I am back from a builder of bench-top dosing and labelling machines, sold under its own name. It needs a low-voltage servo motor with position feedback to drive small axes directly, 10,000 a year. It is a middle-priced product: smooth running is worth paying for, spare features are not.

**Drive.** Already chosen: 24 V DC link, 5 A rms continuous, 7 A rms briefly. It reads a two-pole resolver and a PTC thermistor.

**Output.** 0.18 N m continuous from standstill to 2,000 rpm (38 W), bolted to an aluminium plate 254 mm square and 6.35 mm thick, in air of 40 °C. 0.30 N m peak up to 1,000 rpm. Top speed is 4,500 rpm at light load. The belt pulls 30 N across the shaft end, and 12 N may push along it.

**Mounting.** 40 mm square flange, 30 h7 pilot, four M4 screws on a 46 mm circle, 8 h7 shaft ending 25 mm from the mounting face. Some machines add their own 8 × 16 × 7 mm shaft seal, so leave room for it.

**Cables.** Their cables have 15 mm push-on plugs, 9-way for power and 12-way for feedback. Some machines lead them out to the left or right, others to the rear. The fitter wants to choose after mounting, and the plugs must stay where he aims them.

**Room, without plugs.** 85 mm behind the mounting face when the cables leave sideways, 110 mm when they leave to the rear. Height 75 mm from the motor's underside. Mass under 450 g, because one axis carries the next.

**Surroundings.** Indoors, IP40, class F insulation. No brake is wanted.

We would build it in our small-motor works. Two limits there: the winding machine's needle is 1.2 mm across, and the line has no time to measure and shim motors one by one.

## Design

**What the machines ask of the motor**

The shaft is the output, so the motor itself makes the torque. 0.18 N m at 2,000 rpm is 0.18 × 209 = 38 W. The peak of 0.30 N m sizes the torque path. The belt's 30 N acts 25 mm ahead of the mounting face and decides the front bearing. The 24 V link is the tight limit, because speed and current pull the winding in opposite directions.

**Fitting the length and aiming the plugs**

From the front come flange, bearing, stator, rear bearing and resolver. The cover ends 69.6 mm behind the mounting face, and its screw heads 69.8 mm.

A connector on the back face would add its own height of about 27 mm and reach 96 mm, over the 85 mm allowed. Two fixed sockets on top would serve one cable direction only. I take a bought twin receptacle that swivels on top, 54 mm behind the face. It turns 330 degrees, which covers both sides and the rear.

**Winding for a 24 V link**

The stator has nine teeth with a coil on each, around six poles. Eighteen slots with a spread winding would leave a tooth pitch of 3.2 mm at the 18.6 mm bore. A 1.8 mm slot opening would take more than half of that, and the coil ends would cross. Nine coils stay short and separate, with a lane of 1.4 mm between them for the 1.2 mm needle.

Each coil has 32 turns of 0.4 mm wire, three coils in series to a phase. With an estimated 0.75 T in the gap, torque per ampere is 3 × 96 × 0.866 × 0.97 × 0.75 × 0.0091 × 0.021 × √2 = 0.049 N m. So 3.75 A gives 0.18 N m and 6.3 A gives 0.31 N m.

At 4,500 rpm the line voltage peaks at 0.049 × 0.816 × 471 = 18.8 V. With 40 turns it would be 23.5 V, which leaves next to nothing to push current. With 24 turns the peak torque would need over 8 A, more than the drive has.

The price is heat. At 3.75 A the wire carries 30 A/mm² and the winding loses 3 × 3.75² × 0.81 = 34 W cold, 52 W at 155 °C. Heat-conducting epoxy therefore fills the space round the coils. PPS insulators and aramid slot liners suit class F. Three 155 °C thermistors, one on a coil of each phase, report to the drive.

A ring board behind the coils joins the phases and the star point. Its soldered pins replace hand-made splices.

**A rotor without a strong cog**

Nine teeth and six poles cog 18 times a turn, every 20 degrees. I split the magnets into two rows turned 10 degrees against each other, so the main cogging of one row opposes that of the other. The magnets are 2 mm thick in the middle and 0.7 mm at the edges, for a smoother field.

They are glued to two sintered cores. One core design serves both rows, because the second goes on turned over. A glass band brings the rotor to 17.8 mm and leaves a 0.4 mm gap.

**Bearings that go in through the stator**

The front bearing sits against a shoulder that faces back, so it has to pass the 18.6 mm bore. A 608 has the right shaft size but is 22 mm across. A 688, 8 × 16 × 5 mm, passes. With 33 mm of overhang and 41 mm between bearings it carries 30 × 74 / 41 = 54 N, and the rear 696 carries 24 N.

The belt stresses the shaft most at the 7.6 mm snap-ring groove, just ahead of the front bearing. There 30 N × 30.5 mm / 43 mm³ gives 21 MPa, or 105 MPa with a notch factor of 5, against an endurance limit of about 275 MPa for annealed 420 stainless steel.

The front bearing is held both ways by rings and shoulders. The rear one slides, pushed forward by a three-turn wave washer with 25 N at 1.8 mm. I estimate 15 to 31 N over all tolerances, always above the 12 N thrust. The washer takes up the differences in length, so nobody shims.

**Castings that must grip when hot**

Housing, end bell and cover are die-cast in A380. Together they weigh about 120 g; in zinc they would weigh about 300 g and take the motor past 450 g. An extruded body with a separate flange would need cheaper tools, but it puts a joint between the pilot and the stator bore. At 10,000 a year the die should pay, which the costing must show.

Slides form the corner notches that make room for the M4 heads. Fits are turned after painting.

The stack is 60 sheets of 0.35 mm, 21 mm long and 35.06 mm across, shrunk into a 35.00 mm bore. Aluminium outgrows steel by about 0.04 mm when 110 K hotter, so 0.02 mm of grip remains. At the bore's H7 limit of 35.025 mm none does, so the stack must grow or the tolerance shrink.

**Finding the resolver's zero**

A key on the stator's front insulator, a dowel in the end bell and two flats in line on the shaft bring the resolver near its zero. For the rest, direct current locks the rotor and the fitter turns the resolver's stator in its seat. Three spring-steel cleats then clamp its collar.

**Twelve leads up one hole**

Three phases, earth, two thermistor leads and six resolver leads rise through a silicone grommet that grips each one. Inside the connector's hollow foot and neck they lie in a loose twist, which opens or draws in as the head turns. They are crimped straight into the connector's contacts, so there is no second plug inside.

**Building and opening it**

1. Wind the stator, fit the board, and drop the stack into the housing at 200 °C. Pot it.
2. Fit the front bearing and its ring through the bore, then the rotor from behind and the shaft's snap ring from the front.
3. Screw on the end bell, fit and set the resolver, thread the leads, and screw down the connector. With its hood off, flutes in the swivel uncover the foot screws.
4. Close the cover.

Removing the cover reaches the resolver. The connector's foot bridges the joint between housing and end bell, so a bearing change means releasing the contacts and taking the connector off first. The potted stator is replaced together with its housing.

**Verdict on each target**

- Continuous 0.18 N m: current is met at 3.75 A of 5 A. Temperature is not shown: 52 W allows 115 / 52 = 2.2 K/W from winding to air. That path has to be worked out, then tested on the stated plate, and a smaller mount will lower the rating.
- Peak 0.30 N m: about 0.31 N m at 6.3 A of 7 A, to be tested. At 1,000 rpm and 155 °C it needs 4.2 + 19.1 = 23.3 V of 24 V even without inductance, so the voltage must be worked out first.
- 4,500 rpm: 18.8 V of 24 V by calculation, with an estimated 0.09 N m left; to be tested.
- Shaft loads: 30 N met at 105 MPa in the shaft's groove and 54 N on the front bearing, about a tenth of a 688's static rating and, with preload, (1,250 / 83)³ = 3,400 million turns, 28,000 hours at 2,000 rpm; 12 N met against at least 15 N of preload, by estimate.
- Flange, pilot, screws and shaft: met, drawn at 40, 29.99, 46 and 7.99 × 25 mm. The lower two M4 screws need an angled key, because the end bell's full corners stand in line with them.
- Seal: met, with a recess 16 mm across and 7 mm deep. The snap ring ends level with its floor and has 0.1 mm of play in its groove, so the seal's back must be hollow near the shaft.
- Depth: met, 73.3 mm of 85 mm sideways and 99.5 mm of 110 mm to the rear, or about 103 mm with the head turned a little off straight back.
- Height: met, 66.8 mm of 75 mm.
- Cable directions: met. Pointed forward, the plugs would run into a large mounting plate. Holding is to be tested: I estimate 0.45 N m of friction against 0.2 N m from two cables.
- Mass: specified at 350 g. Adding up the pieces gives nearer 400 g, still under 450 g; to be weighed, and the specified figure corrected.
- IP40: to be tested; without a seal the front relies on the bearing's shields.
- Class F: materials chosen for it but for the FR4 board, good for about 130 °C, which must become a 155 °C laminate; to be proved with the temperature test.
- Needle and shims: met, with a 1.4 mm lane and no shims.
- Plugs and drive inputs: met, with the 9-way and 12-way receptacle, a two-pole resolver and PTC beads.
- Smooth running: the cogging that is left is to be tested.
- Brake: none, as asked.
- Price: not costed; needs quotes before release.

design.py (build123d, millimetres) builds the pieces and their assembly, and ends with product, the parts list, where each made piece names the folder of its shop programs. Its other words: bodies: what moves as one, the first standing still; joins: how the copies of a body hold; joints: a tree, each at 0 in the pose drawn; holds_by: the pair that keeps a setting, or hand, or load; flexible: thin and springy; stops: copies that meet at the end of a range; cables: drawn only; order: each copy with the way it comes from, and how far; show: about six seconds of the product at work; stands: false if it is held, hung or bolted down; mounted: what a wall, door or bench holds; in_place: wound, tied or threaded where it sits; carries: the load of its use; yearly: how many are made in a year; spec: the ratings, loads, sizes and flows of such a product; drives: what moves each axis; tools: tool points with their payload. Part 1 of 2:

FILE: design.py
"""Low-voltage servo motor: 40 mm flange, 24 V, 0.18 N m, six poles, resolver, twin swivel connector.

The motor's pieces are built along z, which points to the shaft end, with y up. A size that ends in _Z is a
station on the axis, counted from the mounting face. The connector's pieces are built about its swivel axis.
"""

from functools import cache
from math import cos, radians, sin, tan

from build123d import *


# Mounting face: IEC 60072 style, 30 h7 pilot, four M4 on a 46 circle, 8 h7 x 25 shaft
FRAME = 40
HALF = FRAME / 2
FLANGE_T, FLANGE_R = 3.5, 2
PILOT_D, PILOT_H = 29.99, 2.5
PILOT_RELIEF_W, PILOT_RELIEF_DEPTH, PILOT_UNDERCUT_W = 1, 0.2, 0.6
MOUNT_PCD, MOUNT_D = 46, 4.3
RECESS_D = 16
RECESS_Z = -4.5  # room for an 8 x 16 x 7 shaft seal
SHAFT_D, SHAFT_END_Z = 7.99, 25

# Castings
DRAFT, CORE_DRAFT = 1.5, 3
EDGE_R, LEAD_IN, SEAM = 0.7, 0.3, 0.15
HOUSING_L, BELL_L = 47.5, 18.3
NOTCH, NOTCH_R = 13.4, 0.9
RELIEF, RELIEF_R, RELIEF_END_Z = 11.7, 3, -14.8
BELL_Z, COVER_Z = -HOUSING_L, -HOUSING_L - BELL_L
LUG_T, LEDGE, BELL_ROUND_R, BELL_CORNER_R = 2, 9.3, 19.2, 5
POCKET_X, POCKET_R, POCKET_L = 14.9, 2, 11
LOWER_NOTCH_L = 3.2
COVER_RIM_T, COVER_T, COVER_DRAFT = 2, 3.8, 10
CROWN_R, CROWN_HALF, CROWN_LEDGE, CROWN_DROP = 18.3, 18.6, 7.6, 16.8

# M2 screws: ISO 4762 heads, ISO 273 holes
M2, M2_PITCH, M2_CLEAR, M2_HEAD_D, M2_HEAD_H, M2_KEY, M2_COUNTERBORE = 2, 0.4, 2.4, 3.8, 2, 1.5, 4.2
M2_THREAD_L, M2_DRILL_L = 5, 6.2
FOOT_THREAD_L = 8  # right through the wall, so that no screw meets a run-out; thread locker seals them
BELL_SCREW_X, BELL_SCREW_Y = 17.1, 11.3
LOWER_SEAT = 4  # the lower pair lies in counterbores
COVER_SCREW_X, COVER_SCREW_Y = 11.3, 17.7
FOOT_SCREW_X, FOOT_SCREW_Y, FOOT_SEAT = 9.9, 8.5, 10.2
SHORT_SCREW_L, SCREW_L, LOWER_SCREW_L, FOOT_SCREW_L = 5, 6, 8, 14

# The dowel that clocks the end bell, ISO 2338 m6, tight in the housing
DOWEL_D, DOWEL_L, DOWEL_IN, DOWEL_AT = 2, 6, 3.5, (11, -17.3)
DOWEL_SLIP_D, DOWEL_SLIP_L, DOWEL_DRILL_D, DOWEL_DRILL_L = 2.05, 3, 1.8, 4.5

# Bearings as bore, outside, width, and their retaining rings as groove, groove width, thickness
FRONT_BEARING, REAR_BEARING = (8, 16, 5), (6, 15, 5)  # the front one goes in and out through the potted stator
FRONT_BEARING_Z, REAR_BEARING_Z = -10.5, -51.5
SHOULDER_Z = FRONT_BEARING_Z + FRONT_BEARING[2]
SHOULDER_BORE = 14.6
BALLS, BALL_SHARE, RING_SHARE, SHIELD_T, CAGE_T = 9, 0.56, 0.32, 0.3, 1  # the shares are of a bearing's section
BORE_RING, SHAFT_RING = (16.8, 1.1, 1), (7.6, 1.1, 1)  # grooves to DIN 472 16 and DIN 9925 8
BORE_RING_W, SHAFT_RING_W = 2.1, 1.3  # the shaft's ring has no lugs: spread over the shaft it is 10.6 across
WAVE_D, WAVE_BORE, WAVE_T, WAVE_FITTED, WAVE_FREE = 14.8, 11, 0.25, 1.8, 3.8
WAVE_TURNS, TURN_WAVES, WAVE_PRESS, CREST_GAP = 3, 2.5, 0.2, 0.01
PRELOAD = 25  # N, and 15 to 31 at the limits of bearings and lengths: the rated 12 N of thrust never lifts the front one off its shoulder

# Inside the housing
STATOR_BORE, STACK_Z = 35, -16
END_ROOM_D, HUB_Z = 33.2, -13.1
CORING_IN_R, CORING_OUT_R, CORING_Z = 10.6, 16.1, -2.5
KEY_RIB_W, KEY_RIB_R, KEY_RIB_PITCH, KEY_RIB_Z = 2.4, 15.3, 6, -12  # two ribs that take the stator's key between them
STACK_RELIEF_D, SEAL_LEAD_IN = 35.4, 0.6

# Inside the end bell, from its joint face
SPIGOT_D, SPIGOT_L, SPIGOT_BORE, SPIGOT_FLARE = 34.96, 4, 31, 1  # f7 in the H7 stator bore
SEAL_GROOVE_D, SEAL_GROOVE_W, SEAL_GROOVE_AT = 33.4, 1.3, 0.6
BELL_HUB_D, BELL_HUB_AT = 18.6, REAR_BEARING_Z + REAR_BEARING[2] - BELL_Z
PLATE_FRONT, PLATE_BACK, PLATE_HOLE_D = -4.5, -9, 10.5
WAVE_FLOOR = REAR_BEARING_Z - WAVE_FITTED - BELL_Z
CAVITY_D = 32.6
HEEL_STEP_D, HEEL_STEP_H = 30.8, 0.5  # the cleats' heels stand on it, level with the resolver's collar
CORE_PIN_X, CORE_PIN_Y, CORE_PIN_D, CORE_PIN_FLOOR = 15.6, 14.6, 4.8, -5.5
LEAD_HOLE_D, LEAD_HOLE_AT, LEAD_HOLE_FLOOR = 10, -8, 12
LEAD_SLOT_R, LEAD_SLOT_W, LEAD_SLOT_SPAN, LEAD_SLOT_OVER = 13.3, 3, 40, 0.6  # through the plate, behind the board's lead pads
PLATE_SCREW_R, CLEAT_ANGLES, EARTH_ANGLE = 13.2, (30, 150, 270), 205

# Inside the cover
LIP_D, LIP_BORE, LIP_H, COVER_WALL = 32.4, 29.4, 1.2, 1.3
COVER_GROOVE_D, COVER_GROOVE_DEPTH = 35.8, 0.75

# O-rings as bore, cord
BODY_SEAL, FOOT_SEAL, SWIVEL_SEAL = (33, 1), (12, 1), (14, 1)

# Stator
TEETH, SHEETS, SHEET_T = 9, 60, 0.35
TOOTH_PITCH = 360 / TEETH
STACK_L = SHEETS * SHEET_T
STACK_BACK_Z = STACK_Z - STACK_L
SHEET_D, SHEET_BORE = 35.06, 18.6  # shrunk in; 0.02 of the interference is left when the housing is 110 K up
TOOTH_W, SHOE_BACK, SHOE_TIP, SLOT_OPENING, SLOT_FLOOR, SLOT_R = 3, 10.4, 10, 1.8, 14.4, 0.4
PEG_ANGLES, PEG_R, PEG_HOLE_D, PEG_D, PEG_L = (0, 160, 200), 15.5, 1.5, 1.4, 2  # uneven: the insulators fit one way only
INSULATOR_D, TERMINAL_INSULATOR_D, INSULATOR_BORE, INSULATOR_T = 32.8, 34.4, 18.9, 1
INNER_POST_T, INNER_POST_H, OUTER_POST_T, OUTER_POST_H, KEY_H = 1, 2.6, 1.2, 3.5, 6.5
POST_GAP, POST_R_CORNER, POST_DRAFT = 0.05, 0.4, 1
LINER_T, LINER_CUFF, LINER_R = 0.2, 0.6, 0.3
# A coil's build along its tooth, as (radius, thickness): 7.2 mm2 for 6.2 of wire, and a lane of 1.4 all down each slot for a 1.2 needle
COIL_BUILD, COIL_R = ((10.6, 1.4), (13.4, 2.4), (SLOT_FLOOR - LINER_T, 2.4)), 0.3
TURNS, WIRE_D, COIL_OHMS = 32, 0.4, 0.27

# The winding's terminals and the board that joins them; heights count from the stack
WRAP_PIN_D, WRAP_PIN_L, WRAP_PIN_R, WRAP_PIN_ANGLE, WRAP_PIN_FIT, WRAP_H = 0.8, 5, 15.6, 7, 0.02, 0.9
BLOCK_T, BLOCK_W, BLOCK_R = 2.1, 5.9, 0.9
BOARD_D, BOARD_BORE, BOARD_T, BOARD_H, TAIL_OUT = 34, 20.2, 0.8, 4.7, 0.6
BOARD_Z = STACK_BACK_Z - BOARD_H
WRAP_PIN_FOOT = BOARD_H + BOARD_T + TAIL_OUT - WRAP_PIN_L
STANDOFF_ANGLES, STANDOFF_R, STANDOFF_T, STANDOFF_W = (60, 140, 220, 300), 16.3, 1.5, 2.4
BOARD_PEG_D, BOARD_PEG_PLAY = 1.2, 0.1
POUR_ANGLES, POUR_D = (60, 100, 260, 300), 3.8  # notches over four slots: the resin goes in at one side, the air out at the other
PAD_R, POWER_HOLE_D, SENSOR_HOLE_D = 11.5, 1, 0.6
PHASE_ANGLES, SENSOR_LEAD_ANGLES = (158, 169, 180), (190, 198)  # U, V, W and the thermistors; the board's top is at 180
BEAD_TEETH, BEAD_D, BEAD_DROP, BEAD_LEG_ANGLE = (-1, 0, 1), 1.6, 1.1, 4  # a thermistor on a coil of each phase

# Rotor
POLES, ROWS, SKEW = 6, 2, 10
ROW_L = STACK_L / ROWS
CORE_D, CORE_BORE, CORE_FLAT, RIB_W, RIB_H = 13.4, 9, 4.15, 0.6, 0.4
CORE_CHAMFER, PUNCH_LAND = 0.2, 0.15
GLUE_LINE, MAGNET_T, MAGNET_EDGE, MAGNET_SPAN = 0.02, 2, 0.7, 53
BAND_T = 0.2
JOURNAL_FIT, CORE_PLAY = 0.005, 0.08  # k5 in the bearings; a glue line in the cores
SHAFT_FLAT = CORE_FLAT - CORE_PLAY
COLLAR_D, NECK_D, TAIL_D, TAIL_FLAT, TAIL_PLAY = 11, 8, 4.98, 2.1, 0.02
JOURNAL_END_Z = REAR_BEARING_Z + LEAD_IN  # inside the bearing, so that the resolver's sleeve bears on the inner ring
UNDERCUT_W, UNDERCUT_DEPTH = 0.8, 0.15
THREAD_D, THREAD_PITCH, THREAD_RELIEF_D = 4, 0.7, 2.9
TAIL_END_Z, THREAD_FROM_Z, SHAFT_BACK_Z = -63, -64.6, -67.5
SHAFT_CHAMFER = 0.6
FRONT_CENTRE, REAR_CENTRE = (2, 3.8, 5), (1, 1.8, 2)

# Resolver, its cleats and the earth lug
RESOLVER_D, RESOLVER_L, RESOLVER_BORE, RESOLVER_COLLAR_D, RESOLVER_COLLAR_T = 20, 11, 13, 21.97, 2.5
RESOLVER_SEAT_D = 22
RESOLVER_FLOOR = PLATE_BACK - HEEL_STEP_H + RESOLVER_COLLAR_T  # the stator's face lies on it, and its collar stands proud of the plate
RESOLVER_Z = BELL_Z + RESOLVER_FLOOR
TERMINAL_W, TERMINAL_L, TERMINAL_R, TERMINAL_AT = 4, 2.6, 10.9, -4.6
RESOLVER_ROTOR_D, RESOLVER_SLEEVE_D, RESOLVER_SLEEVE_L, RESOLVER_WINDINGS = 12.4, 8, 13.5, ((4, 3), (8.5, 4))
NUT_AF, NUT_H = 7, 2
CLEAT_T, CLEAT_W, CLEAT_NOSE, CLEAT_HEEL, CLEAT_R = 1, 5.5, 3.1, 2.8, 0.5
EYE_D, EYE_T, CRIMP_AT, CRIMP_D, CRIMP_L = 4.2, 0.4, 3.6, 1.9, 4

# Connector: two push-on mouths of the 15 mm series on one swivel
SWIVEL_Z = -54
FOOT_L, FOOT_W, FOOT_H, FOOT_R, FOOT_BOW = 24.6, 20.8, 12.3, 2.4, 0.5
PANEL_L, PANEL_W, PANEL_H, PANEL_REVEAL = 19.8, 22, 6.2, 0.5
GATE_MARK_W, GATE_MARK_H = 0.7, 3.2
SCREW_BAY = 5
SWIVEL_NECK_D, SWIVEL_NECK_TOP, SWIVEL_SEAL_AT = 16, 18.8, 15.4
SWIVEL_HUB_D, SWIVEL_HUB_TOP = 20.4, 17.2
# The wave ring presses the hub on the foot with 100 N; with the O-ring that holds 0.45 N m, and two plugged cables pull with 0.2
SWIVEL_RING_D, SWIVEL_RING_BORE, SWIVEL_RING_T, SWIVEL_RING_FITTED, SWIVEL_RING_FREE, WAVES = 17.8, 15.2, 0.5, 1, 1.4, 3
SWIVEL_RANGE, STOP_ANGLE, STOP_R, STOP_H = (-150, 180), 20, 9.1, 1.1
HEAD_UNDER, HEAD_TOP, HEAD_BACK_X, HEAD_BACK_R, FLARE = 15.4, 25.6, -1, 11.2, 31
HEAD_RISE = 1.5  # the barrels and the top rise so many degrees toward the back
UNDERCUT_R = 22
HEAD_WALL, SWIVEL_BORE = 0.8, 12.4
BARREL_D, BARREL_Y, BARREL_H, BARREL_END = 19, 9.8, 16.4, 35
BARREL_EDGE_R, WEB_T = 0.6, 7.4
CHANNEL_W, CHANNEL_DEPTH, BRIDGE_R = 12.6, 0.3, 17.4
SPLIT_H, SPLIT_SLOPE, SPLIT_TOP, SPLIT_END = 22.8, 22, 24.8, 34
GRIP_RIBS = ((42, 9), (57, 12), (74, 15), (100, 24))  # angle from the top, start
DIMPLE_D, DIMPLE_X = 4.2, 32.3
FLUTE_AT, FLUTE_D = 8.4, 6.8  # one in each flank of the swivel: turned over a foot screw, it lets the screw and its key pass
MOUTH_D, MOUTH_BORE, MOUTH_END, SHIELD_D = 14.8, 13.7, 45.5, 15.6
TRACK_X, BARB_X, BARB_ANGLE, TRACK_SPAN, TRACK_MOUTH = 35.8, 38.6, 145, 44, 34  # the track of a plug's latch; angles from +y over the top
KEYWAY_W, KEYWAY_DEPTH, KEYWAY_ANGLES = 1.4, 0.3, ((55, 235), (100, 235))  # they code the feedback and the power mouth
HOOD_SCREW_X, HOOD_SCREW_AT, HOOD_SCREW_D, HOOD_SCREW_HEAD_D = 12, 25.3, 4, 7.5
HOOD_SCREW_L, HOOD_BOSS_D, HOOD_BOSS_AT, HOOD_PAD_D, HOOD_PAD_T = 8, 8, 21.5, 14, 1.1
INSERT_X, INSERT_D, INSERT_BORE, INSERT_L, INSERT_FLOOR = 29.5, MOUTH_BORE, 12.4, 15.3, 6.5
INSERT_BOSS_D, INSERT_BOSS_L, SOCKET_ROOM = 7.2, 13, 0.7
PIN_R, PIN_X, PIN_L, PIN_CRIMP_L = 4.3, 28.5, 13.7, 6  # crimp ends
POWER_PIN, SIGNAL_PIN = (1, 1.8), (0.6, 1.2)  # pin, crimp barrel
PIN_FIT = 0.08
POWER_WAYS, SPARE_WAYS, SIGNAL_WAYS = (30, 90, 150, 270), (60, 190, 230, 310, 350), range(0, 360, 30)

# Leads and their bush in the end bell
POWER_LEAD_D, SIGNAL_LEAD_D = 1.1, 0.6
BUSH_D, BUSH_L, BUSH_RIM_D, BUSH_RIM_T, BUSH_WAY_R = 10.8, 3, 11.8, 0.9, 3.6
PHASE_LANES, EARTH_LANE, SENSOR_LANES, RESOLVER_LANES = (-75, -40, -5), -110, (40, 65), range(95, 215, 20)  # round the bush, from the front
# Above the bush the leads lie in a loose twist, as (height, radius, degrees). It opens as the head turns one way and draws in as it turns the other.
TWIST = ((6, 4.2, -40), (13, 4.6, -180), (18, 5.3, -225))

HEAD_FRONT = Plane((BARREL_END, 0, BARREL_H), x_dir=(0, 1, 0), z_dir=(1, 0, -tan(radians(HEAD_RISE))))
ON_BASE = (Align.CENTER, Align.CENTER, Align.MIN)
HANGING = (Align.CENTER, Align.CENTER, Align.MAX)
BACKWARD = Rot(180, 0, 0)


def slope(angle):
    return tan(radians(angle))


def polar(r, angle):
    return r * cos(radians(angle)), r * sin(radians(angle))


def corners(x, y):
    return [(-x, y), (x, y), (x, -y), (-x, -y)]


def turned(points, rounds=(), radius=0):
    """The solid of an outline (r, z) turned about z, with the corners in rounds filleted."""
    with BuildPart() as solid:
        with BuildSketch(Plane.XZ) as outline:
            Polygon(*points, align=None)
            if rounds:
                fillet([outline.vertices().sort_by_distance(p)[0] for p in rounds], radius)
        revolve(axis=Axis.Z)
    return solid.part


def creases(part, within):
    """The edges that pass the test within, and where two faces meet at an angle."""
    found = []
    for edge in part.edges():
        middle = edge.position_at(0.5)
        if within(middle):
            first, second = [f for f in part.faces() if any(edge.is_same(e) for e in f.edges())]
            if first.normal_at(middle).dot(second.normal_at(middle)) < 0.9:
                found.append(edge)
    return found


def corner_cut(x, y, radius, back, front, end_r=0, seat=False):
    """What a slide takes out of the corner beyond x and y, drafted for a pull along x; a screw's seat in front stays square."""
    far = HALF + 4
    lean, over = (HALF - x) * slope(DRAFT), (far - HALF) * slope(DRAFT)
    with BuildPart() as cut:
        with BuildSketch(Plane.XY.offset(back - 1)) as section:
            Polygon((x, y), (far, y - lean - over), (far, far), (x, far), align=None)
            fillet(section.vertices().sort_by_distance((0, 0))[0], radius)
        extrude(amount=front - back + 2)
        with BuildSketch(Plane.XZ):
            Polygon((x, back + lean), (far, back - over), (far, front + over * (not seat)), (x, front - lean * (not seat)), align=None)
        extrude(amount=-far, mode=Mode.INTERSECT)
        if end_r:
            ends = [f for f in cut.faces() if abs(f.normal_at().Z) > 0.9]
            fillet([e for f in ends for e in f.edges() if max(e.center().X, e.center().Y) < far - 0.1], end_r)
    return cut.part


def blind_hole(d, depth, drill_d, drill_depth):
    """A tapped or reamed hole that runs down from z = 0, then its drilled hole and the drill's point."""
    core = drill_d / 2
    return turned([(0, 0), (d / 2, 0), (d / 2, -depth), (core, -depth), (core, -drill_depth), (0, -drill_depth - core / slope(70))])


def blind_m2():
    return blind_hole(M2, M2_THREAD_L, M2 - M2_PITCH, M2_DRILL_L)


def top_face(z):
    """The motor's top face, with its origin over station z."""
    return Plane((0, HALF, z), x_dir=(1, 0, 0), z_dir=(0, 1, 0))


# ---------------------------------------------------------------- castings


def housing_form(stock=0):
    """The housing's outside as the slides form it, with stock on both end faces."""
    with BuildPart() as form:
        with BuildSketch(Plane.XY.offset(stock)) as quarter:
            Rectangle(HALF, HALF, align=Align.MIN)
            fillet(quarter.vertices().sort_by_distance((0, 0))[-1], FLANGE_R)
        extrude(amount=-HOUSING_L - 2 * stock)
        add(corner_cut(NOTCH, NOTCH, NOTCH_R, BELL_Z - 2, RELIEF_END_Z + 2), mode=Mode.SUBTRACT)
        add(corner_cut(RELIEF, RELIEF, RELIEF_R, RELIEF_END_Z, -FLANGE_T, EDGE_R, seat=True), mode=Mode.SUBTRACT)
        fillet(creases(form.part, lambda p: min(p.X, p.Y) > 1 and BELL_Z + 1 < p.Z < -1), EDGE_R)
        mirror(about=Plane.YZ)
        mirror(about=Plane.XZ)
    return form.part


def housing_coring(top=HUB_Z):
    """The ring that is cored out round the front bearing's hub, with the two ribs that clock the stator."""
    lean, over = (CORING_Z - HUB_Z) * slope(CORE_DRAFT), (HUB_Z - top) * slope(CORE_DRAFT)
    floor = [(CORING_IN_R + lean, CORING_Z), (CORING_OUT_R - lean, CORING_Z)]
    with BuildPart() as coring:
        add(turned([(CORING_IN_R - over, top), *floor, (CORING_OUT_R + over, top)], floor, 0.8))
        with BuildSketch(Plane.XY.offset(KEY_RIB_Z)):
            with Locations((0, -KEY_RIB_R - KEY_RIB_W)), GridLocations(KEY_RIB_PITCH, 0, 2, 1):
                SlotCenterToCenter(2 * KEY_RIB_W, KEY_RIB_W, rotation=90)
        extrude(amount=-KEY_RIB_Z, taper=-CORE_DRAFT, mode=Mode.SUBTRACT)
    return coring.part


def make_housing():
    seat, bore, pilot, recess = FRONT_BEARING[1] / 2, STATOR_BORE / 2, PILOT_D / 2, RECESS_D / 2
    groove_d, groove_w, _ = BORE_RING
    with BuildPart() as housing:
        add(housing_form())
        add(turned([(0, 0), (pilot - UNDERCUT_DEPTH, 0), (pilot - UNDERCUT_DEPTH, PILOT_UNDERCUT_W - UNDERCUT_DEPTH), (pilot, PILOT_UNDERCUT_W),
                    (pilot, PILOT_H - LEAD_IN), (pilot - LEAD_IN, PILOT_H), (0, PILOT_H)]))
        with BuildSketch():
            Circle(pilot + PILOT_RELIEF_W)
            Circle(pilot, mode=Mode.SUBTRACT)
        extrude(amount=-PILOT_RELIEF_DEPTH, mode=Mode.SUBTRACT)
        # Seal recess, bearing seat, room for the coil ends and stator bore
        add(turned([
            (0, PILOT_H), (recess + SEAM, PILOT_H), (recess, PILOT_H - SEAM), (recess, RECESS_Z),
            (SHOULDER_BORE / 2, RECESS_Z), (SHOULDER_BORE / 2, SHOULDER_Z), (seat, SHOULDER_Z),
            (seat, HUB_Z + LEAD_IN), (seat + LEAD_IN, HUB_Z), (END_ROOM_D / 2, HUB_Z), (END_ROOM_D / 2, STACK_Z),
            (bore, STACK_Z), (bore, BELL_Z + SEAL_LEAD_IN), (bore + LEAD_IN, BELL_Z), (0, BELL_Z)]), mode=Mode.SUBTRACT)
        add(housing_coring(), mode=Mode.SUBTRACT)
        for d, z in ((groove_d, FRONT_BEARING_Z), (STACK_RELIEF_D, STACK_Z)):
            with Locations((0, 0, z)):
                Cylinder(d / 2, groove_w, align=HANGING, mode=Mode.SUBTRACT)
        with PolarLocations(MOUNT_PCD / 2, 4, 45):
            CounterSinkHole(MOUNT_D / 2, MOUNT_D / 2 + SEAM, FLANGE_T + 1, 90)
        with Locations(*[Pos(*p, BELL_Z) * BACKWARD for p in corners(BELL_SCREW_X, BELL_SCREW_Y)]):
            add(blind_m2(), mode=Mode.SUBTRACT)
        with Locations(Pos(*DOWEL_AT, BELL_Z) * BACKWARD):
            add(blind_hole(DOWEL_D, DOWEL_IN, DOWEL_DRILL_D, DOWEL_DRILL_L), mode=Mode.SUBTRACT)
        with Locations(top_face(SWIVEL_Z + FOOT_SCREW_X)), GridLocations(2 * FOOT_SCREW_Y, 0, 2, 1):
            Hole(M2 / 2, FOOT_THREAD_L)
    return housing.part


def bell_form(stock=0):
    """The end bell's outside as the slides form it, with stock on both end faces."""
    back = -BELL_L - stock
    with BuildPart() as waist:
        add(corner_cut(NOTCH, LEDGE, NOTCH_R, back - 2, -LUG_T, seat=True))
        Cylinder(BELL_ROUND_R, 2 * FRAME, mode=Mode.SUBTRACT)
        fillet(waist.faces().filter_by(GeomType.CYLINDER).edges().filter_by(Axis.Z).sort_by(Axis.Y)[-1], NOTCH_R)
    with BuildPart() as upper:
        with Locations((0, 0, back)):
            Box(HALF, HALF, BELL_L + 2 * stock, align=Align.MIN)
        add(corner_cut(NOTCH, NOTCH, NOTCH_R, back - 2, 2), mode=Mode.SUBTRACT)
        add(waist.part, mode=Mode.SUBTRACT)
        add(corner_cut(POCKET_X, LEDGE + (NOTCH - POCKET_X) * slope(DRAFT), POCKET_R, -POCKET_L, -LUG_T, seat=True), mode=Mode.SUBTRACT)
        fillet(creases(upper.part, lambda p: min(p.X, p.Y) > 1 and max(p.X, p.Y) > HALF - 0.01 and -BELL_L + 1 < p.Z < -0.3), EDGE_R)
    with BuildPart() as lower:
        with BuildSketch(Plane.XY.offset(back)) as quarter:
            Rectangle(HALF, HALF, align=Align.MIN)
            fillet(quarter.vertices().sort_by_distance((0, 0))[-1], BELL_CORNER_R)
        extrude(amount=BELL_L + 2 * stock)
        add(corner_cut(NOTCH, NOTCH, NOTCH_R, -LOWER_NOTCH_L, 3, EDGE_R), mode=Mode.SUBTRACT)
        fillet(creases(lower.part, lambda p: min(p.X, p.Y) > 1 and -BELL_L + 1 < p.Z < -0.3), EDGE_R)
    with BuildPart() as form:
        add(upper.part)
        add(lower.part.mirror(Plane.XZ))
        mirror(about=Plane.YZ)
    return form.part


def bell_coring(top=SPIGOT_L):
    """The ring that is cored out round the rear bearing's hub; the leads run in it."""
    floor = [(BELL_HUB_D / 2 + (BELL_HUB_AT - PLATE_FRONT) * slope(CORE_DRAFT), PLATE_FRONT),
             (SPIGOT_BORE / 2 - (SPIGOT_L - PLATE_FRONT) * slope(CORE_DRAFT), PLATE_FRONT)]
    return turned([(BELL_HUB_D / 2 - (top - BELL_HUB_AT) * slope(CORE_DRAFT), top), *floor,
                   (SPIGOT_BORE / 2 + (top - SPIGOT_L) * slope(CORE_DRAFT), top)], floor, 0.8)


def bell_core_pins(back=-BELL_L):
    """What is cored out of the two full corners, from behind."""
    lean = slope(CORE_DRAFT - 1)
    tip = (CORE_PIN_D / 2 - (CORE_PIN_FLOOR + BELL_L) * lean, CORE_PIN_FLOOR)
    with BuildPart() as pins:
        with Locations(*corners(CORE_PIN_X, CORE_PIN_Y)[2:]):
            add(turned([(0, back), (CORE_PIN_D / 2 - (back + BELL_L) * lean, back), tip, (0, CORE_PIN_FLOOR)], [tip], 0.8))
    return pins.part


def plate_screws():
    return [polar(PLATE_SCREW_R, angle) for angle in (*CLEAT_ANGLES, EARTH_ANGLE)]


def make_end_bell():
    spigot, groove, seat, cavity = SPIGOT_D / 2, SEAL_GROOVE_D / 2, REAR_BEARING[1] / 2, CAVITY_D / 2
    resolver, floor, step, flare = RESOLVER_SEAT_D / 2, RESOLVER_FLOOR, PLATE_BACK - HEEL_STEP_H, SPIGOT_BORE / 2 + SPIGOT_FLARE
    upper, lower = corners(BELL_SCREW_X, BELL_SCREW_Y)[:2], corners(BELL_SCREW_X, BELL_SCREW_Y)[2:]
    with BuildPart() as bell:
        add(bell_form())
        # Spigot with its O-ring groove, flared inside to clear the winding's pins, and the bearing's hub
        add(turned([
            (0, 0), (spigot, 0), (spigot, SEAL_GROOVE_AT), (groove, SEAL_GROOVE_AT), (groove, SEAL_GROOVE_AT + SEAL_GROOVE_W),
            (spigot, SEAL_GROOVE_AT + SEAL_GROOVE_W), (spigot, SPIGOT_L - LEAD_IN), (spigot - LEAD_IN, SPIGOT_L),
            (flare, SPIGOT_L), (flare - SPIGOT_L + BELL_HUB_AT, BELL_HUB_AT), (0, BELL_HUB_AT)]))
        add([bell_coring(), bell_core_pins()], mode=Mode.SUBTRACT)
        # Bearing seat, resolver seat and resolver cavity
        add(turned([
            (0, BELL_HUB_AT), (seat + LEAD_IN, BELL_HUB_AT), (seat, BELL_HUB_AT - LEAD_IN), (seat, WAVE_FLOOR),
            (PLATE_HOLE_D / 2, WAVE_FLOOR), (PLATE_HOLE_D / 2, floor), (resolver, floor), (resolver, PLATE_BACK + SEAM),
            (resolver + SEAM, PLATE_BACK), (HEEL_STEP_D / 2, PLATE_BACK), (HEEL_STEP_D / 2, step), (cavity, step),
            (cavity, -BELL_L + SEAM), (cavity + SEAM, -BELL_L), (0, -BELL_L)]), mode=Mode.SUBTRACT)
        with Locations(DOWEL_AT):
            add(blind_hole(DOWEL_SLIP_D, DOWEL_SLIP_L, DOWEL_DRILL_D, DOWEL_DRILL_L), mode=Mode.SUBTRACT)
        with Locations(*upper):
            Hole(M2_CLEAR / 2, LUG_T + 1)
        with Locations(*lower):
            Hole(M2_CLEAR / 2, LOWER_SEAT + 1)
        with Locations(Plane.XY.offset(-LOWER_SEAT)), Locations(*lower):
            Cylinder(M2_COUNTERBORE / 2, BELL_L, align=HANGING, mode=Mode.SUBTRACT)
        with Locations(Plane.XY.offset(PLATE_FRONT + 0.5)), Locations(*plate_screws()):
            Cylinder(M2 / 2, PLATE_FRONT - PLATE_BACK + 1, align=HANGING, mode=Mode.SUBTRACT)
        with Locations(Plane((0, 0, -BELL_L), z_dir=(0, 0, -1), x_dir=(1, 0, 0))), Locations(*corners(COVER_SCREW_X, COVER_SCREW_Y)):
            add(blind_m2(), mode=Mode.SUBTRACT)
        # The leads' way through the plate and up, and the connector's rear screws
        with BuildSketch(Plane.XY.offset(PLATE_BACK)):
            with BuildLine(mode=Mode.PRIVATE):
                middle = CenterArc((0, 0), LEAD_SLOT_R, 90 - LEAD_SLOT_SPAN / 2, LEAD_SLOT_SPAN)
            SlotArc(middle, LEAD_SLOT_W)
        extrude(amount=PLATE_FRONT - PLATE_BACK + LEAD_SLOT_OVER, dir=(0, 0, 1), mode=Mode.SUBTRACT)
        with Locations(top_face(LEAD_HOLE_AT)):
            CounterSinkHole(LEAD_HOLE_D / 2, LEAD_HOLE_D / 2 + SEAM, HALF - LEAD_HOLE_FLOOR, 90)
        with Locations(top_face(SWIVEL_Z - FOOT_SCREW_X - BELL_Z)), GridLocations(2 * FOOT_SCREW_Y, 0, 2, 1):
            Hole(M2 / 2, FOOT_THREAD_L)
    return bell.part


def cover_form():
    """The rear cover as cast."""
    lean = slope(COVER_DRAFT)
    sides = lambda part: part.faces().filter_by(lambda f: abs(f.normal_at().Z) < 0.01)
    with BuildPart() as crown:  # over the shaft's tail, cut back round the lower screws
        with BuildSketch(Plane.XY.offset(-COVER_RIM_T)) as outline:
            with Locations((0, CROWN_LEDGE)):
                Rectangle(2 * CROWN_HALF, CROWN_LEDGE + CROWN_DROP, align=(Align.CENTER, Align.MAX))
            fillet(outline.vertices(), 1)
            Circle(CROWN_R)
            with Locations(*[(x, y - 2) for x, y in corners(COVER_SCREW_X, COVER_SCREW_Y)[2:]]):
                SlotCenterToCenter(4, M2_COUNTERBORE, rotation=90, mode=Mode.SUBTRACT)
        extrude(amount=COVER_RIM_T - COVER_T)
        draft(sides(crown), Plane.XY.offset(-COVER_RIM_T), -COVER_DRAFT)
    with BuildPart() as cover:
        with BuildSketch() as rim:
            side = [(HALF, -HALF), (HALF, LEDGE - (HALF - NOTCH) * slope(DRAFT)), (NOTCH, LEDGE), (NOTCH, HALF)]
            Polygon(*side, *[(-x, y) for x, y in side[::-1]], align=None)
            Circle(BELL_ROUND_R)
            fillet(rim.vertices().group_by(Axis.Y)[0], BELL_CORNER_R)
            fillet(rim.vertices().filter_by(lambda v: abs(abs(v.X) - NOTCH) < 0.01 and 0 < v.Y < HALF - 1), NOTCH_R)
            fillet(rim.vertices().filter_by(lambda v: v.Y > 0 and max(abs(v.X), v.Y) > HALF - 0.01), EDGE_R)
        extrude(amount=-COVER_RIM_T)
        draft(sides(cover), Plane.XY, -CORE_DRAFT)
        add(crown.part)
        # Pilot lip, O-ring groove and hollow
        with Locations((0, 0, -COVER_GROOVE_DEPTH)):
            Cone(COVER_GROOVE_D / 2 - COVER_GROOVE_DEPTH * lean, COVER_GROOVE_D / 2, COVER_GROOVE_DEPTH, align=ON_BASE, mode=Mode.SUBTRACT)
        add(turned([(0, -COVER_GROOVE_DEPTH), (LIP_D / 2 + COVER_GROOVE_DEPTH * slope(CORE_DRAFT), -COVER_GROOVE_DEPTH),
                    (LIP_D / 2 - (LIP_H - LEAD_IN) * slope(CORE_DRAFT), LIP_H - LEAD_IN), (LIP_D / 2 - LEAD_IN, LIP_H), (0, LIP_H)]))
        floor = (LIP_BORE / 2 - (LIP_H + COVER_T - COVER_WALL) * lean, COVER_WALL - COVER_T)
        add(turned([(0, LIP_H), (LIP_BORE / 2, LIP_H), floor, (0, floor[1])], [floor], 0.8), mode=Mode.SUBTRACT)
    return cover.part


def make_rear_cover():
    with BuildPart() as cover:
        add(cover_form())
        with Locations(*corners(COVER_SCREW_X, COVER_SCREW_Y)):
            Hole(M2_CLEAR / 2, COVER_RIM_T + 0.1)
    return cover.part


# ---------------------------------------------------------------- stator


def slot_corners(inset=0):
    """For a slot that lies along x: where a tooth's flank meets the shoe and the floor, and the floor's apex; or a line inset from them.
    Each half of the floor is square to its tooth, and backs that coil's layers."""
    half = radians(TOOTH_PITCH / 2)
    flank = lambda r, w=TOOTH_W / 2 + inset: (r * cos(half) + w * sin(half), r * sin(half) - w * cos(half))
    return flank(SHOE_BACK), flank(SLOT_FLOOR - inset), ((SLOT_FLOOR - inset) / cos(half), 0)


def both_sides(side):
    """An outline from its half above x, which ends on that axis."""
    return [(x, -y) for x, y in side[:-1]] + side[::-1]


def slot_outline():
    """A slot with its opening, from inside the bore and back."""
    return both_sides([(SHEET_BORE / 2 - 1, SLOT_OPENING / 2), (SHOE_TIP, SLOT_OPENING / 2), *slot_corners()])


def toothed_ring(outside, bore):
    """The stator's outline, with a tooth on +x."""
    with BuildSketch() as slot:
        Polygon(*slot_outline(), align=None)
        fillet(slot.vertices().filter_by(lambda v: v.X > SHOE_TIP + 0.1), SLOT_R)
    with BuildSketch() as ring:
        Circle(outside / 2)
        Circle(bore / 2, mode=Mode.SUBTRACT)
        with PolarLocations(0, TEETH, TOOTH_PITCH / 2):
            add(slot.sketch, mode=Mode.SUBTRACT)
    return ring.sketch


def peg_places():
    return [polar(PEG_R, angle) for angle in PEG_ANGLES]


def wrap_pin_places():
    """The two pins behind each tooth, for the start and the end of its coil."""
    return [polar(WRAP_PIN_R, k * TOOTH_PITCH + side * WRAP_PIN_ANGLE) for k in range(TEETH) for side in (-1, 1)]


def make_lamination():
    with BuildPart() as sheet:
        extrude(toothed_ring(SHEET_D, SHEET_BORE), SHEET_T)
        with Locations(*peg_places()):
            Hole(PEG_HOLE_D / 2)
    return sheet.part


def insulator_plate(outside):
    """What both insulators have: the plate, its pegs into the stack, and a post on each shoe that keeps the coil out of the bore."""
    with BuildPart() as plate:
        extrude(toothed_ring(outside, INSULATOR_BORE), INSULATOR_T, taper=POST_DRAFT)
        with BuildSketch(Plane.XY.offset(INSULATOR_T)):
            with PolarLocations(COIL_BUILD[0][0] - POST_GAP - INNER_POST_T / 2, TEETH):
                RectangleRounded(INNER_POST_T, TOOTH_W - 2 * POST_GAP, POST_R_CORNER)
        extrude(amount=INNER_POST_H - INSULATOR_T, taper=POST_DRAFT)
        with Locations(*peg_places()):
            Cone(PEG_D / 2 - PEG_L * slope(POST_DRAFT), PEG_D / 2, PEG_L, align=HANGING)
        chamfer(plate.edges().group_by(Axis.Z)[0], 0.2)
    return plate.part


@cache
def make_end_insulator():
    """The front one. The post behind its first tooth is longer: it is the key between the housing's ribs."""
    with BuildPart() as insulator:
        add(insulator_plate(INSULATOR_D))
        for count, height in ((TEETH, OUTER_POST_H), (1, KEY_H)):
            with BuildSketch(Plane.XY.offset(INSULATOR_T)):
                with PolarLocations(SLOT_FLOOR + POST_GAP + OUTER_POST_T / 2, count):
                    RectangleRounded(OUTER_POST_T, TOOTH_W + 2 * LINER_T - 4 * POST_GAP, POST_R_CORNER)
            extrude(amount=height - INSULATOR_T, taper=POST_DRAFT)
        chamfer(insulator.edges().group_by(Axis.Z)[-1], 0.2)
    return insulator.part


@cache
def make_terminal_insulator():
    """The rear one: a block for two pins behind each tooth, and four standoffs whose pegs place the board."""
    standoffs = [Rot(0, 0, angle) * Pos(STANDOFF_R, 0) for angle in STANDOFF_ANGLES]
    socket, depth = (WRAP_PIN_D - WRAP_PIN_FIT) / 2, OUTER_POST_H - WRAP_PIN_FOOT
    with BuildPart() as insulator:
        add(insulator_plate(TERMINAL_INSULATOR_D))
        with BuildSketch(Plane.XY.offset(INSULATOR_T)):
            with PolarLocations(SLOT_FLOOR + POST_GAP + BLOCK_T / 2, TEETH):
                RectangleRounded(BLOCK_T, BLOCK_W, BLOCK_R)
        extrude(amount=OUTER_POST_H - INSULATOR_T, taper=POST_DRAFT)
        with Locations(*[(*p, OUTER_POST_H) for p in wrap_pin_places()]):
            add(turned([(0, 0), (socket + SEAM, 0), (socket, -SEAM), (socket, -depth), (0, -depth)]), mode=Mode.SUBTRACT)
        with BuildSketch(Plane.XY.offset(INSULATOR_T)):
            with Locations(*standoffs):
                RectangleRounded(STANDOFF_T, STANDOFF_W, POST_R_CORNER)
        extrude(amount=BOARD_H - INSULATOR_T, taper=POST_DRAFT)
        with Locations(*[Pos(0, 0, BOARD_H) * place for place in standoffs]):
            Cylinder(BOARD_PEG_D / 2, BOARD_T + TAIL_OUT, align=ON_BASE)
        chamfer(insulator.edges().group_by(Axis.Z)[-1], LEAD_IN)
    return insulator.part


@cache
def make_terminal_pin():
    with BuildPart() as pin:
        Cylinder(WRAP_PIN_D / 2, WRAP_PIN_L, align=ON_BASE)
        chamfer(pin.edges().filter_by(GeomType.CIRCLE), 0.2)
    return pin.part


@cache
def make_slot_liner():
    outer, inner = slot_corners(), slot_corners(LINER_T)
    lip = Vector(outer[1]) - Vector(outer[0])
    start = lambda corner: tuple(Vector(corner) + lip.normalized() * SLOT_R)[:2]
    with BuildPart() as liner:
        with BuildSketch() as section:
            Polygon(*both_sides([start(outer[0]), *outer[1:]]), *both_sides([start(inner[0]), *inner[1:]])[::-1], align=None)
            for line, radius in ((outer, LINER_R + LINER_T), (inner, LINER_R)):
                fillet([section.vertices().sort_by_distance(p)[0] for p in both_sides(list(line[1:]))], radius)
        extrude(amount=STACK_L / 2 + LINER_CUFF, both=True)
    return liner.part


@cache
def make_coil():
    """The turns round the tooth on +x, with start and end led over the block and wrapped round their pins; one bundle."""
    wide, long, block = TOOTH_W + 2 * LINER_T, STACK_L + 2 * INSULATOR_T, -STACK_L / 2 - OUTER_POST_H
    with BuildPart() as coil:
        for r, thick in COIL_BUILD:
            with BuildSketch(Plane.YZ.offset(r)):
                RectangleRounded(wide + 2 * thick, long + 2 * thick, COIL_R + thick)
        loft(ruled=True)
        with BuildSketch(Plane.YZ):
            RectangleRounded(wide, long, COIL_R)
        extrude(amount=HALF, mode=Mode.SUBTRACT)
        fillet(coil.faces().sort_by(Axis.X)[-1].inner_wires()[0].edges(), LINER_R + POST_GAP)
        for pin in wrap_pin_places()[:2]:
            crown = Vector(COIL_BUILD[1][0], pin[1] / 2, block + WIRE_D)
            way = Vector(*pin, block - WRAP_H + WIRE_D / 2) - crown
            with BuildSketch(Plane(crown, z_dir=way)):
                Circle(WIRE_D / 2)
            extrude(amount=way.length - WIRE_D / 2)
            with Locations((*pin, block - POST_GAP)):
                Cylinder(WRAP_PIN_D / 2 + WIRE_D, WRAP_H, align=HANGING)
                Hole(WRAP_PIN_D / 2, 2 * WRAP_H)
    return coil.part


def bead_legs(tooth=0):
    return [tooth * TOOTH_PITCH + side * BEAD_LEG_ANGLE for side in (-1, 1)]


@cache
def make_thermistor():
    """A PTC bead that hangs under the board by its legs and lies on the crown of the coil on +x."""
    legs = [polar(PAD_R, angle) for angle in bead_legs()]
    with BuildPart() as thermistor:
        with Locations((legs[0][0], 0, -BEAD_DROP)):
            Cylinder(BEAD_D / 2, BEAD_D + 0.6, rotation=(90, 0, 0))
        fillet(thermistor.edges().filter_by(GeomType.CIRCLE), 0.5)
        with BuildSketch(Plane.XY.offset(-BEAD_DROP)):
            with Locations(*legs):
                Circle(WIRE_D / 2)
        extrude(amount=BEAD_DROP + BOARD_T + TAIL_OUT)
    return thermistor.part


def board_outline():
    """A ring, notched outside for the standoffs' pegs and inside for the resin."""
    with BuildSketch() as outline:
        Circle(BOARD_D / 2)
        Circle(BOARD_BORE / 2, mode=Mode.SUBTRACT)
        with Locations(*[Rot(0, 0, angle) * Pos(STANDOFF_R + 1, 0) for angle in STANDOFF_ANGLES]):
            SlotCenterToCenter(2, BOARD_PEG_D + BOARD_PEG_PLAY, mode=Mode.SUBTRACT)
        with Locations(*[polar(BOARD_BORE / 2, angle) for angle in POUR_ANGLES]):
            Circle(POUR_D / 2, mode=Mode.SUBTRACT)
    return outline.sketch


def make_connection_board():
    legs = [angle for tooth in BEAD_TEETH for angle in bead_legs(tooth)]
    with BuildPart() as board:
        with BuildSketch():
            add(board_outline())
            with Locations(*wrap_pin_places(), *[polar(PAD_R, angle) for angle in PHASE_ANGLES]):
                Circle(POWER_HOLE_D / 2, mode=Mode.SUBTRACT)
            with Locations(*[polar(PAD_R, angle) for angle in (*legs, *SENSOR_LEAD_ANGLES)]):
                Circle(SENSOR_HOLE_D / 2, mode=Mode.SUBTRACT)
        extrude(amount=BOARD_T)
    return board.part


# Places in the stator, whose first tooth points down
STATOR = Rot(0, 0, 270)
FRONT_END, REAR_END, BOARD_PLACE = Pos(0, 0, STACK_Z), Pos(0, 0, STACK_BACK_Z) * BACKWARD, Pos(0, 0, BOARD_Z) * BACKWARD
COIL_PLACES = [Pos(0, 0, STACK_Z - STACK_L / 2) * Rot(0, 0, k * TOOTH_PITCH) for k in range(TEETH)]
LINER_PLACES = [place * Rot(0, 0, TOOTH_PITCH / 2) for place in COIL_PLACES]
WRAP_PIN_PLACES = [Pos(*p) * REAR_END * Pos(0, 0, WRAP_PIN_FOOT) for p in wrap_pin_places()]
BEAD_PLACES = [BOARD_PLACE * Rot(0, 0, tooth * TOOTH_PITCH) for tooth in BEAD_TEETH]


def make_potting():
    """The resin, dosed under vacuum until it stands half way up the board's edge. The mandrel has a silicone skin that is
    swelled to seal in the bearing's seat, on the hub and in the stack's bore, and is let down to come out."""
    mandrel, level = SHEET_BORE / 2, BOARD_Z - BOARD_T / 2
    with BuildPart() as potting:
        add(turned([(mandrel, HUB_Z), (END_ROOM_D / 2, HUB_Z), (END_ROOM_D / 2, STACK_BACK_Z), (STATOR_BORE / 2, STACK_BACK_Z),
                    (STATOR_BORE / 2, level), (mandrel, level)]))
        with Locations(STATOR.inverse()):
            add(housing_coring())
        with BuildSketch(Plane.XY.offset(STACK_Z)):
            add(toothed_ring(FRAME, SHEET_BORE - 0.4))
        extrude(amount=-STACK_L, mode=Mode.SUBTRACT)
        with BuildSketch(Plane(BOARD_PLACE)):
            add(board_outline())
        extrude(amount=BOARD_T, mode=Mode.SUBTRACT)
        for piece, places in ((make_end_insulator(), [FRONT_END]), (make_terminal_insulator(), [REAR_END]), (make_slot_liner(), LINER_PLACES),
                              (make_coil(), COIL_PLACES), (make_terminal_pin(), WRAP_PIN_PLACES), (make_thermistor(), BEAD_PLACES)):
            with Locations(*places):
                add(piece, mode=Mode.SUBTRACT)
    return max(potting.solids(), key=lambda solid: solid.volume)


# ---------------------------------------------------------------- rotor


def shaft_steps():
    """The shaft's diameters from the output end to the tail, as (d, from, to)."""
    return [
        (SHAFT_D, SHAFT_END_Z, SHOULDER_Z),
        (FRONT_BEARING[0] + JOURNAL_FIT, SHOULDER_Z, FRONT_BEARING_Z),
        (COLLAR_D, FRONT_BEARING_Z, STACK_Z),
        (CORE_BORE - CORE_PLAY, STACK_Z, STACK_BACK_Z),
        (NECK_D, STACK_BACK_Z, REAR_BEARING_Z + REAR_BEARING[2]),
        (REAR_BEARING[0] + JOURNAL_FIT, REAR_BEARING_Z + REAR_BEARING[2], JOURNAL_END_Z),
        (TAIL_D, JOURNAL_END_Z, TAIL_END_Z),
        (THREAD_D, TAIL_END_Z, SHAFT_BACK_Z)]


def shaft_grooves():
    """The ring's groove, the undercuts at the ground shoulders and the thread's relief, as (d, front, width)."""
    d, w, _ = SHAFT_RING
    steps = shaft_steps()
    return [(d, SHOULDER_Z + w, w), (FRONT_BEARING[0] - 2 * UNDERCUT_DEPTH, FRONT_BEARING_Z + UNDERCUT_W, UNDERCUT_W),
            *[(round(steps[k][0]) - 2 * UNDERCUT_DEPTH, steps[k][1], UNDERCUT_W) for k in (3, 5, 6)],
            (THREAD_RELIEF_D, TAIL_END_Z, TAIL_END_Z - THREAD_FROM_Z)]


def shaft_flats():
    """The flats that drive the cores and the resolver's rotor, as (height, front, back). They lie in line, which clocks the resolver to the magnets."""
    return [(SHAFT_FLAT, STACK_Z, STACK_BACK_Z), (TAIL_FLAT, JOURNAL_END_Z, TAIL_END_Z)]


def centre_hole(drill, mouth, depth):
    """A 60 degree centre hole that runs down from z = 0."""
    return turned([(0, 0), (mouth / 2, 0), (drill / 2, -(mouth - drill) / 2 / slope(30)), (drill / 2, -depth),
                   (0, -depth - drill / 2 / slope(59))])


def make_shaft():
    with BuildPart() as shaft:
        add(turned([(0, SHAFT_END_Z), *[(d / 2, z) for d, *ends in shaft_steps() for z in ends], (0, SHAFT_BACK_Z)]))
        rim = lambda d, z: shaft.edges().filter_by(GeomType.CIRCLE).sort_by(lambda e: abs(e.radius - d / 2) + abs(e.arc_center.Z - z))[0]
        chamfer([rim(SHAFT_D, SHAFT_END_Z), rim(COLLAR_D, FRONT_BEARING_Z)], SHAFT_CHAMFER)
        chamfer([rim(d, to) for d, _, to in shaft_steps()[2:-1]], LEAD_IN)
        chamfer(rim(THREAD_D, SHAFT_BACK_Z), 0.5)
        for d, front, width in shaft_grooves():
            add(turned([(d / 2, front), (COLLAR_D, front), (COLLAR_D, front - width), (d / 2, front - width)]), mode=Mode.SUBTRACT)
        for height, front, back in shaft_flats():
            with Locations((height, 0, front)):
                Box(COLLAR_D, COLLAR_D, front - back, align=(Align.MIN, Align.CENTER, Align.MAX), mode=Mode.SUBTRACT)
        with Locations((0, 0, SHAFT_END_Z)):
            add(centre_hole(*FRONT_CENTRE), mode=Mode.SUBTRACT)
        with Locations(Pos(0, 0, SHAFT_BACK_Z) * BACKWARD):
            add(centre_hole(*REAR_CENTRE), mode=Mode.SUBTRACT)
    return shaft.part


def core_outline():
    """A rotor core seen along the axis: a round with a rib between each two magnets, turned half the skew from the flat."""
    with BuildSketch() as outline:
        Circle(CORE_D / 2)
        with PolarLocations(CORE_D / 2, POLES, 180 / POLES + SKEW / 2):
            RectangleRounded(2 * RIB_H, RIB_W, 0.2)
    return outline.sketch


def flatted(d, flat):
    """A bore with its flat toward +x."""
    with BuildSketch() as bore:
        Circle(d / 2)
        split(bisect_by=Plane.YZ.offset(flat), keep=Keep.BOTTOM)
    return bore.sketch


def core_bore(wider=0):
    return flatted(CORE_BORE + 2 * wider, CORE_FLAT + wider)


def make_rotor_core():
    """The second core goes on the other way round, which gives the two rows their skew."""
    with BuildPart() as core:
        extrude(core_outline(), ROW_L)
        extrude(core_bore(), ROW_L, mode=Mode.SUBTRACT)
        for end in (Plane.XY, Plane((0, 0, ROW_L), x_dir=(1, 0, 0), z_dir=(0, 0, -1))):
            for depth in (0, CORE_CHAMFER):
                with BuildSketch(end.offset(depth)):
                    add(core_bore(PUNCH_LAND + CORE_CHAMFER - depth))
            loft(ruled=True, mode=Mode.SUBTRACT)
    return core.part


def make_magnet():
    """A crowned arc, thinner at its edges, for a sinusoidal field."""
    inside, half = CORE_D / 2 + GLUE_LINE, MAGNET_SPAN / 2
    with BuildPart() as magnet:
        with BuildSketch():
            with BuildLine():
                seat = ThreePointArc(polar(inside, -half), (inside, 0), polar(inside, half))
                crown = ThreePointArc(polar(inside + MAGNET_EDGE, -half), (CORE_D / 2 + MAGNET_T, 0), polar(inside + MAGNET_EDGE, half))
                Line(seat @ 0, crown @ 0)
                Line(seat @ 1, crown @ 1)
            make_face()
        extrude(amount=ROW_L - 0.1)
    return magnet.part


def make_magnet_band():
    with BuildPart() as band:
        Cylinder(CORE_D / 2 + MAGNET_T + BAND_T, STACK_L, align=ON_BASE)
        Hole(CORE_D / 2 + MAGNET_T)
    return band.part

# ---------------------------------------------------------------- resolver and earth


def make_resolver_stator():
    with BuildPart() as stator:
        Cylinder(RESOLVER_COLLAR_D / 2, RESOLVER_COLLAR_T, align=HANGING)
        chamfer(stator.edges().sort_by(Axis.Z)[-1], LEAD_IN)
        Cylinder(RESOLVER_D / 2, RESOLVER_L, align=HANGING)
        chamfer(stator.edges().sort_by(Axis.Z)[0], LEAD_IN)
        with Locations((0, 0, TERMINAL_AT)):
            Box(TERMINAL_W, TERMINAL_R, TERMINAL_L, align=(Align.CENTER, Align.MIN, Align.CENTER))
        Hole(RESOLVER_BORE / 2)
    return stator.part


def make_resolver_rotor():
    """A sleeve with a flat in its bore, which the nut clamps against the rear bearing's inner ring; transformer and pole stack as plain rounds."""
    with BuildPart() as rotor:
        Cylinder(RESOLVER_SLEEVE_D / 2, RESOLVER_SLEEVE_L, align=HANGING)
        for start, length in RESOLVER_WINDINGS:
            with Locations((0, 0, -start)):
                Cylinder(RESOLVER_ROTOR_D / 2, length, align=HANGING)
        extrude(flatted(TAIL_D + TAIL_PLAY, TAIL_FLAT + TAIL_PLAY), RESOLVER_SLEEVE_L, dir=(0, 0, -1), mode=Mode.SUBTRACT)
    return rotor.part


def make_cleat():
    """A strap clamp. Its nose, toward -x, lies on the resolver's collar and its heel on the end bell's step, clear of the plate between them,
    so half of the screw's force presses the collar on its seat. The cavity's wall keeps the heel from turning."""
    with BuildPart() as cleat:
        with BuildSketch():
            with Locations(((CLEAT_HEEL - CLEAT_NOSE) / 2, 0)):
                RectangleRounded(CLEAT_NOSE + CLEAT_HEEL, CLEAT_W, CLEAT_R)
            Circle(M2_CLEAR / 2, mode=Mode.SUBTRACT)
        extrude(amount=CLEAT_T)
    return cleat.part


def make_earth_lug():
    with BuildPart() as lug:
        with BuildSketch():
            Circle(EYE_D / 2)
            SlotCenterPoint((CRIMP_AT / 2, 0), (CRIMP_AT, 0), CRIMP_D + 0.2)
            Circle(M2 / 2 + 0.1, mode=Mode.SUBTRACT)
        extrude(amount=EYE_T)
        with BuildSketch(Plane.XY.offset(EYE_T)):
            with Locations((CRIMP_AT, 0)):
                Circle(CRIMP_D / 2)
                Circle(POWER_LEAD_D / 2 + 0.05, mode=Mode.SUBTRACT)
        extrude(amount=CRIMP_L - EYE_T)
    return lug.part


# ---------------------------------------------------------------- connector


def sector(inside, outside, start, angle, z, height):
    with BuildPart() as arc:
        with BuildSketch(Plane.XZ.rotated((0, 0, start))):
            with Locations((inside, z)):
                Rectangle(outside - inside, height, align=Align.MIN)
        revolve(axis=Axis.Z, revolution_arc=angle)
    return arc.part


def make_connector_foot():
    offset = BELL_Z + LEAD_HOLE_AT - SWIVEL_Z
    neck = SWIVEL_NECK_D / 2
    with BuildPart() as foot:
        # Each side has a bevelled panel, and above it a bowed wall with the mark of its gate
        with BuildSketch(Plane.YZ.shift_origin((0, 0, PANEL_REVEAL))) as panel:
            Rectangle(PANEL_W, PANEL_H, align=(Align.CENTER, Align.MIN))
            chamfer(panel.vertices().group_by(Axis.Y)[-1], FOOT_BOW)
        extrude(amount=PANEL_L / 2, both=True)
        with BuildSketch(Plane.XY.offset(PANEL_H)):
            with BuildLine():
                for side in (-1, 1):
                    ThreePointArc((-PANEL_L / 2, side * FOOT_W / 2), (0, side * (FOOT_W / 2 + FOOT_BOW)), (PANEL_L / 2, side * FOOT_W / 2))
                    Line((side * PANEL_L / 2, -FOOT_W / 2), (side * PANEL_L / 2, FOOT_W / 2))
            make_face()
        extrude(amount=FOOT_H - PANEL_H, dir=(0, 0, 1))
        with Locations((0, 0, PANEL_H)):
            Box(GATE_MARK_W, PANEL_W + SEAM, GATE_MARK_H, align=ON_BASE)
        with BuildSketch():
            RectangleRounded(FOOT_L, FOOT_W, FOOT_R)
        extrude(amount=FOOT_H)
        with BuildSketch(Plane.XY.offset(FOOT_SEAT)):
            with Locations(*corners(FOOT_L / 2, FOOT_W / 2)):
                RectangleRounded(2 * SCREW_BAY, 2 * SCREW_BAY - 1.6, M2_COUNTERBORE / 2)
        extrude(amount=FOOT_H, mode=Mode.SUBTRACT)
        with Locations(*corners(FOOT_SCREW_X, FOOT_SCREW_Y)):
            Hole(M2_CLEAR / 2, FOOT_H)
        # Neck with its stop, and the grooves of its O-ring and retaining ring
        Cylinder(neck, SWIVEL_NECK_TOP, align=ON_BASE)
        chamfer(foot.edges().sort_by(Axis.Z)[-1], LEAD_IN)
        add(sector(neck - 1, STOP_R, 180 - STOP_ANGLE / 2, STOP_ANGLE, FOOT_H, STOP_H))
        add(sector(SWIVEL_SEAL[0] / 2 + 0.2, neck + 1, 0, 360, SWIVEL_SEAL_AT - SEAL_GROOVE_W / 2, SEAL_GROOVE_W), mode=Mode.SUBTRACT)
        add(sector(SWIVEL_RING_BORE / 2, neck + 1, 0, 360, SWIVEL_HUB_TOP, SWIVEL_RING_FITTED), mode=Mode.SUBTRACT)
        # Cored out from below, between its wall, the screws' posts and the tube for the leads
        with BuildSketch():
            RectangleRounded(FOOT_L - 2 * HEAD_WALL, FOOT_W - 2 * HEAD_WALL, FOOT_R)
            with Locations(*corners(FOOT_SCREW_X, FOOT_SCREW_Y)):
                Rectangle(SCREW_BAY, SCREW_BAY, mode=Mode.SUBTRACT)
            with Locations((offset, 0)):
                Circle(FOOT_SEAL[0] / 2 + SEAL_GROOVE_W + 0.6, mode=Mode.SUBTRACT)
            Circle(SWIVEL_BORE / 2 + HEAD_WALL, mode=Mode.SUBTRACT)
        extrude(amount=FOOT_SEAT - HEAD_WALL, mode=Mode.SUBTRACT)
        # Way for the leads, and the recess for the seal and the bush's rim
        for x, z, d in ((offset, 0, LEAD_HOLE_D), (offset, 1.5, LEAD_HOLE_D), (offset / 4, 3, SWIVEL_BORE),
                        (0, FOOT_SEAT, SWIVEL_BORE), (0, SWIVEL_NECK_TOP, SWIVEL_BORE)):
            with BuildSketch(Plane.XY.offset(z)):
                with Locations((x, 0)):
                    Circle(d / 2)
        loft(ruled=True, mode=Mode.SUBTRACT)
        fillet(foot.faces().sort_by(Axis.Z)[-1].inner_wires()[0].edges(), HEAD_WALL)
        with Locations((offset, 0)):
            Cylinder(FOOT_SEAL[0] / 2 + SEAL_GROOVE_W, COVER_GROOVE_DEPTH, align=ON_BASE, mode=Mode.SUBTRACT)
    return foot.part


def barrel_planes(x):
    """Planes across the feedback and the power barrel, x ahead of the swivel axis."""
    return [Plane.YZ.offset(x).shift_origin((x, y, BARREL_H)) for y in (-BARREL_Y, BARREL_Y)]


def head_plan(inset=0):
    """The head from above: round at the back, flaring out to the barrels."""
    r, length = HEAD_BACK_R - inset, 2 * BARREL_END
    x, y = polar(r, 90 + FLARE)
    dx, dy = polar(length, FLARE)
    with BuildSketch() as plan:
        with BuildLine():
            back = ThreePointArc((HEAD_BACK_X + x, y), (HEAD_BACK_X - r, 0), (HEAD_BACK_X + x, -y))
            Polyline(back @ 1, back @ 1 + (dx, -dy), back @ 0 + (dx, dy), back @ 0)
        make_face()
    return plan.sketch


def head_top(x, drop=0):
    """The hood's top face, with its origin x ahead of the swivel axis."""
    return Plane((x, 0, HEAD_TOP + (BARREL_END - x) * slope(HEAD_RISE) - drop), x_dir=HEAD_FRONT.z_dir, z_dir=HEAD_FRONT.y_dir)
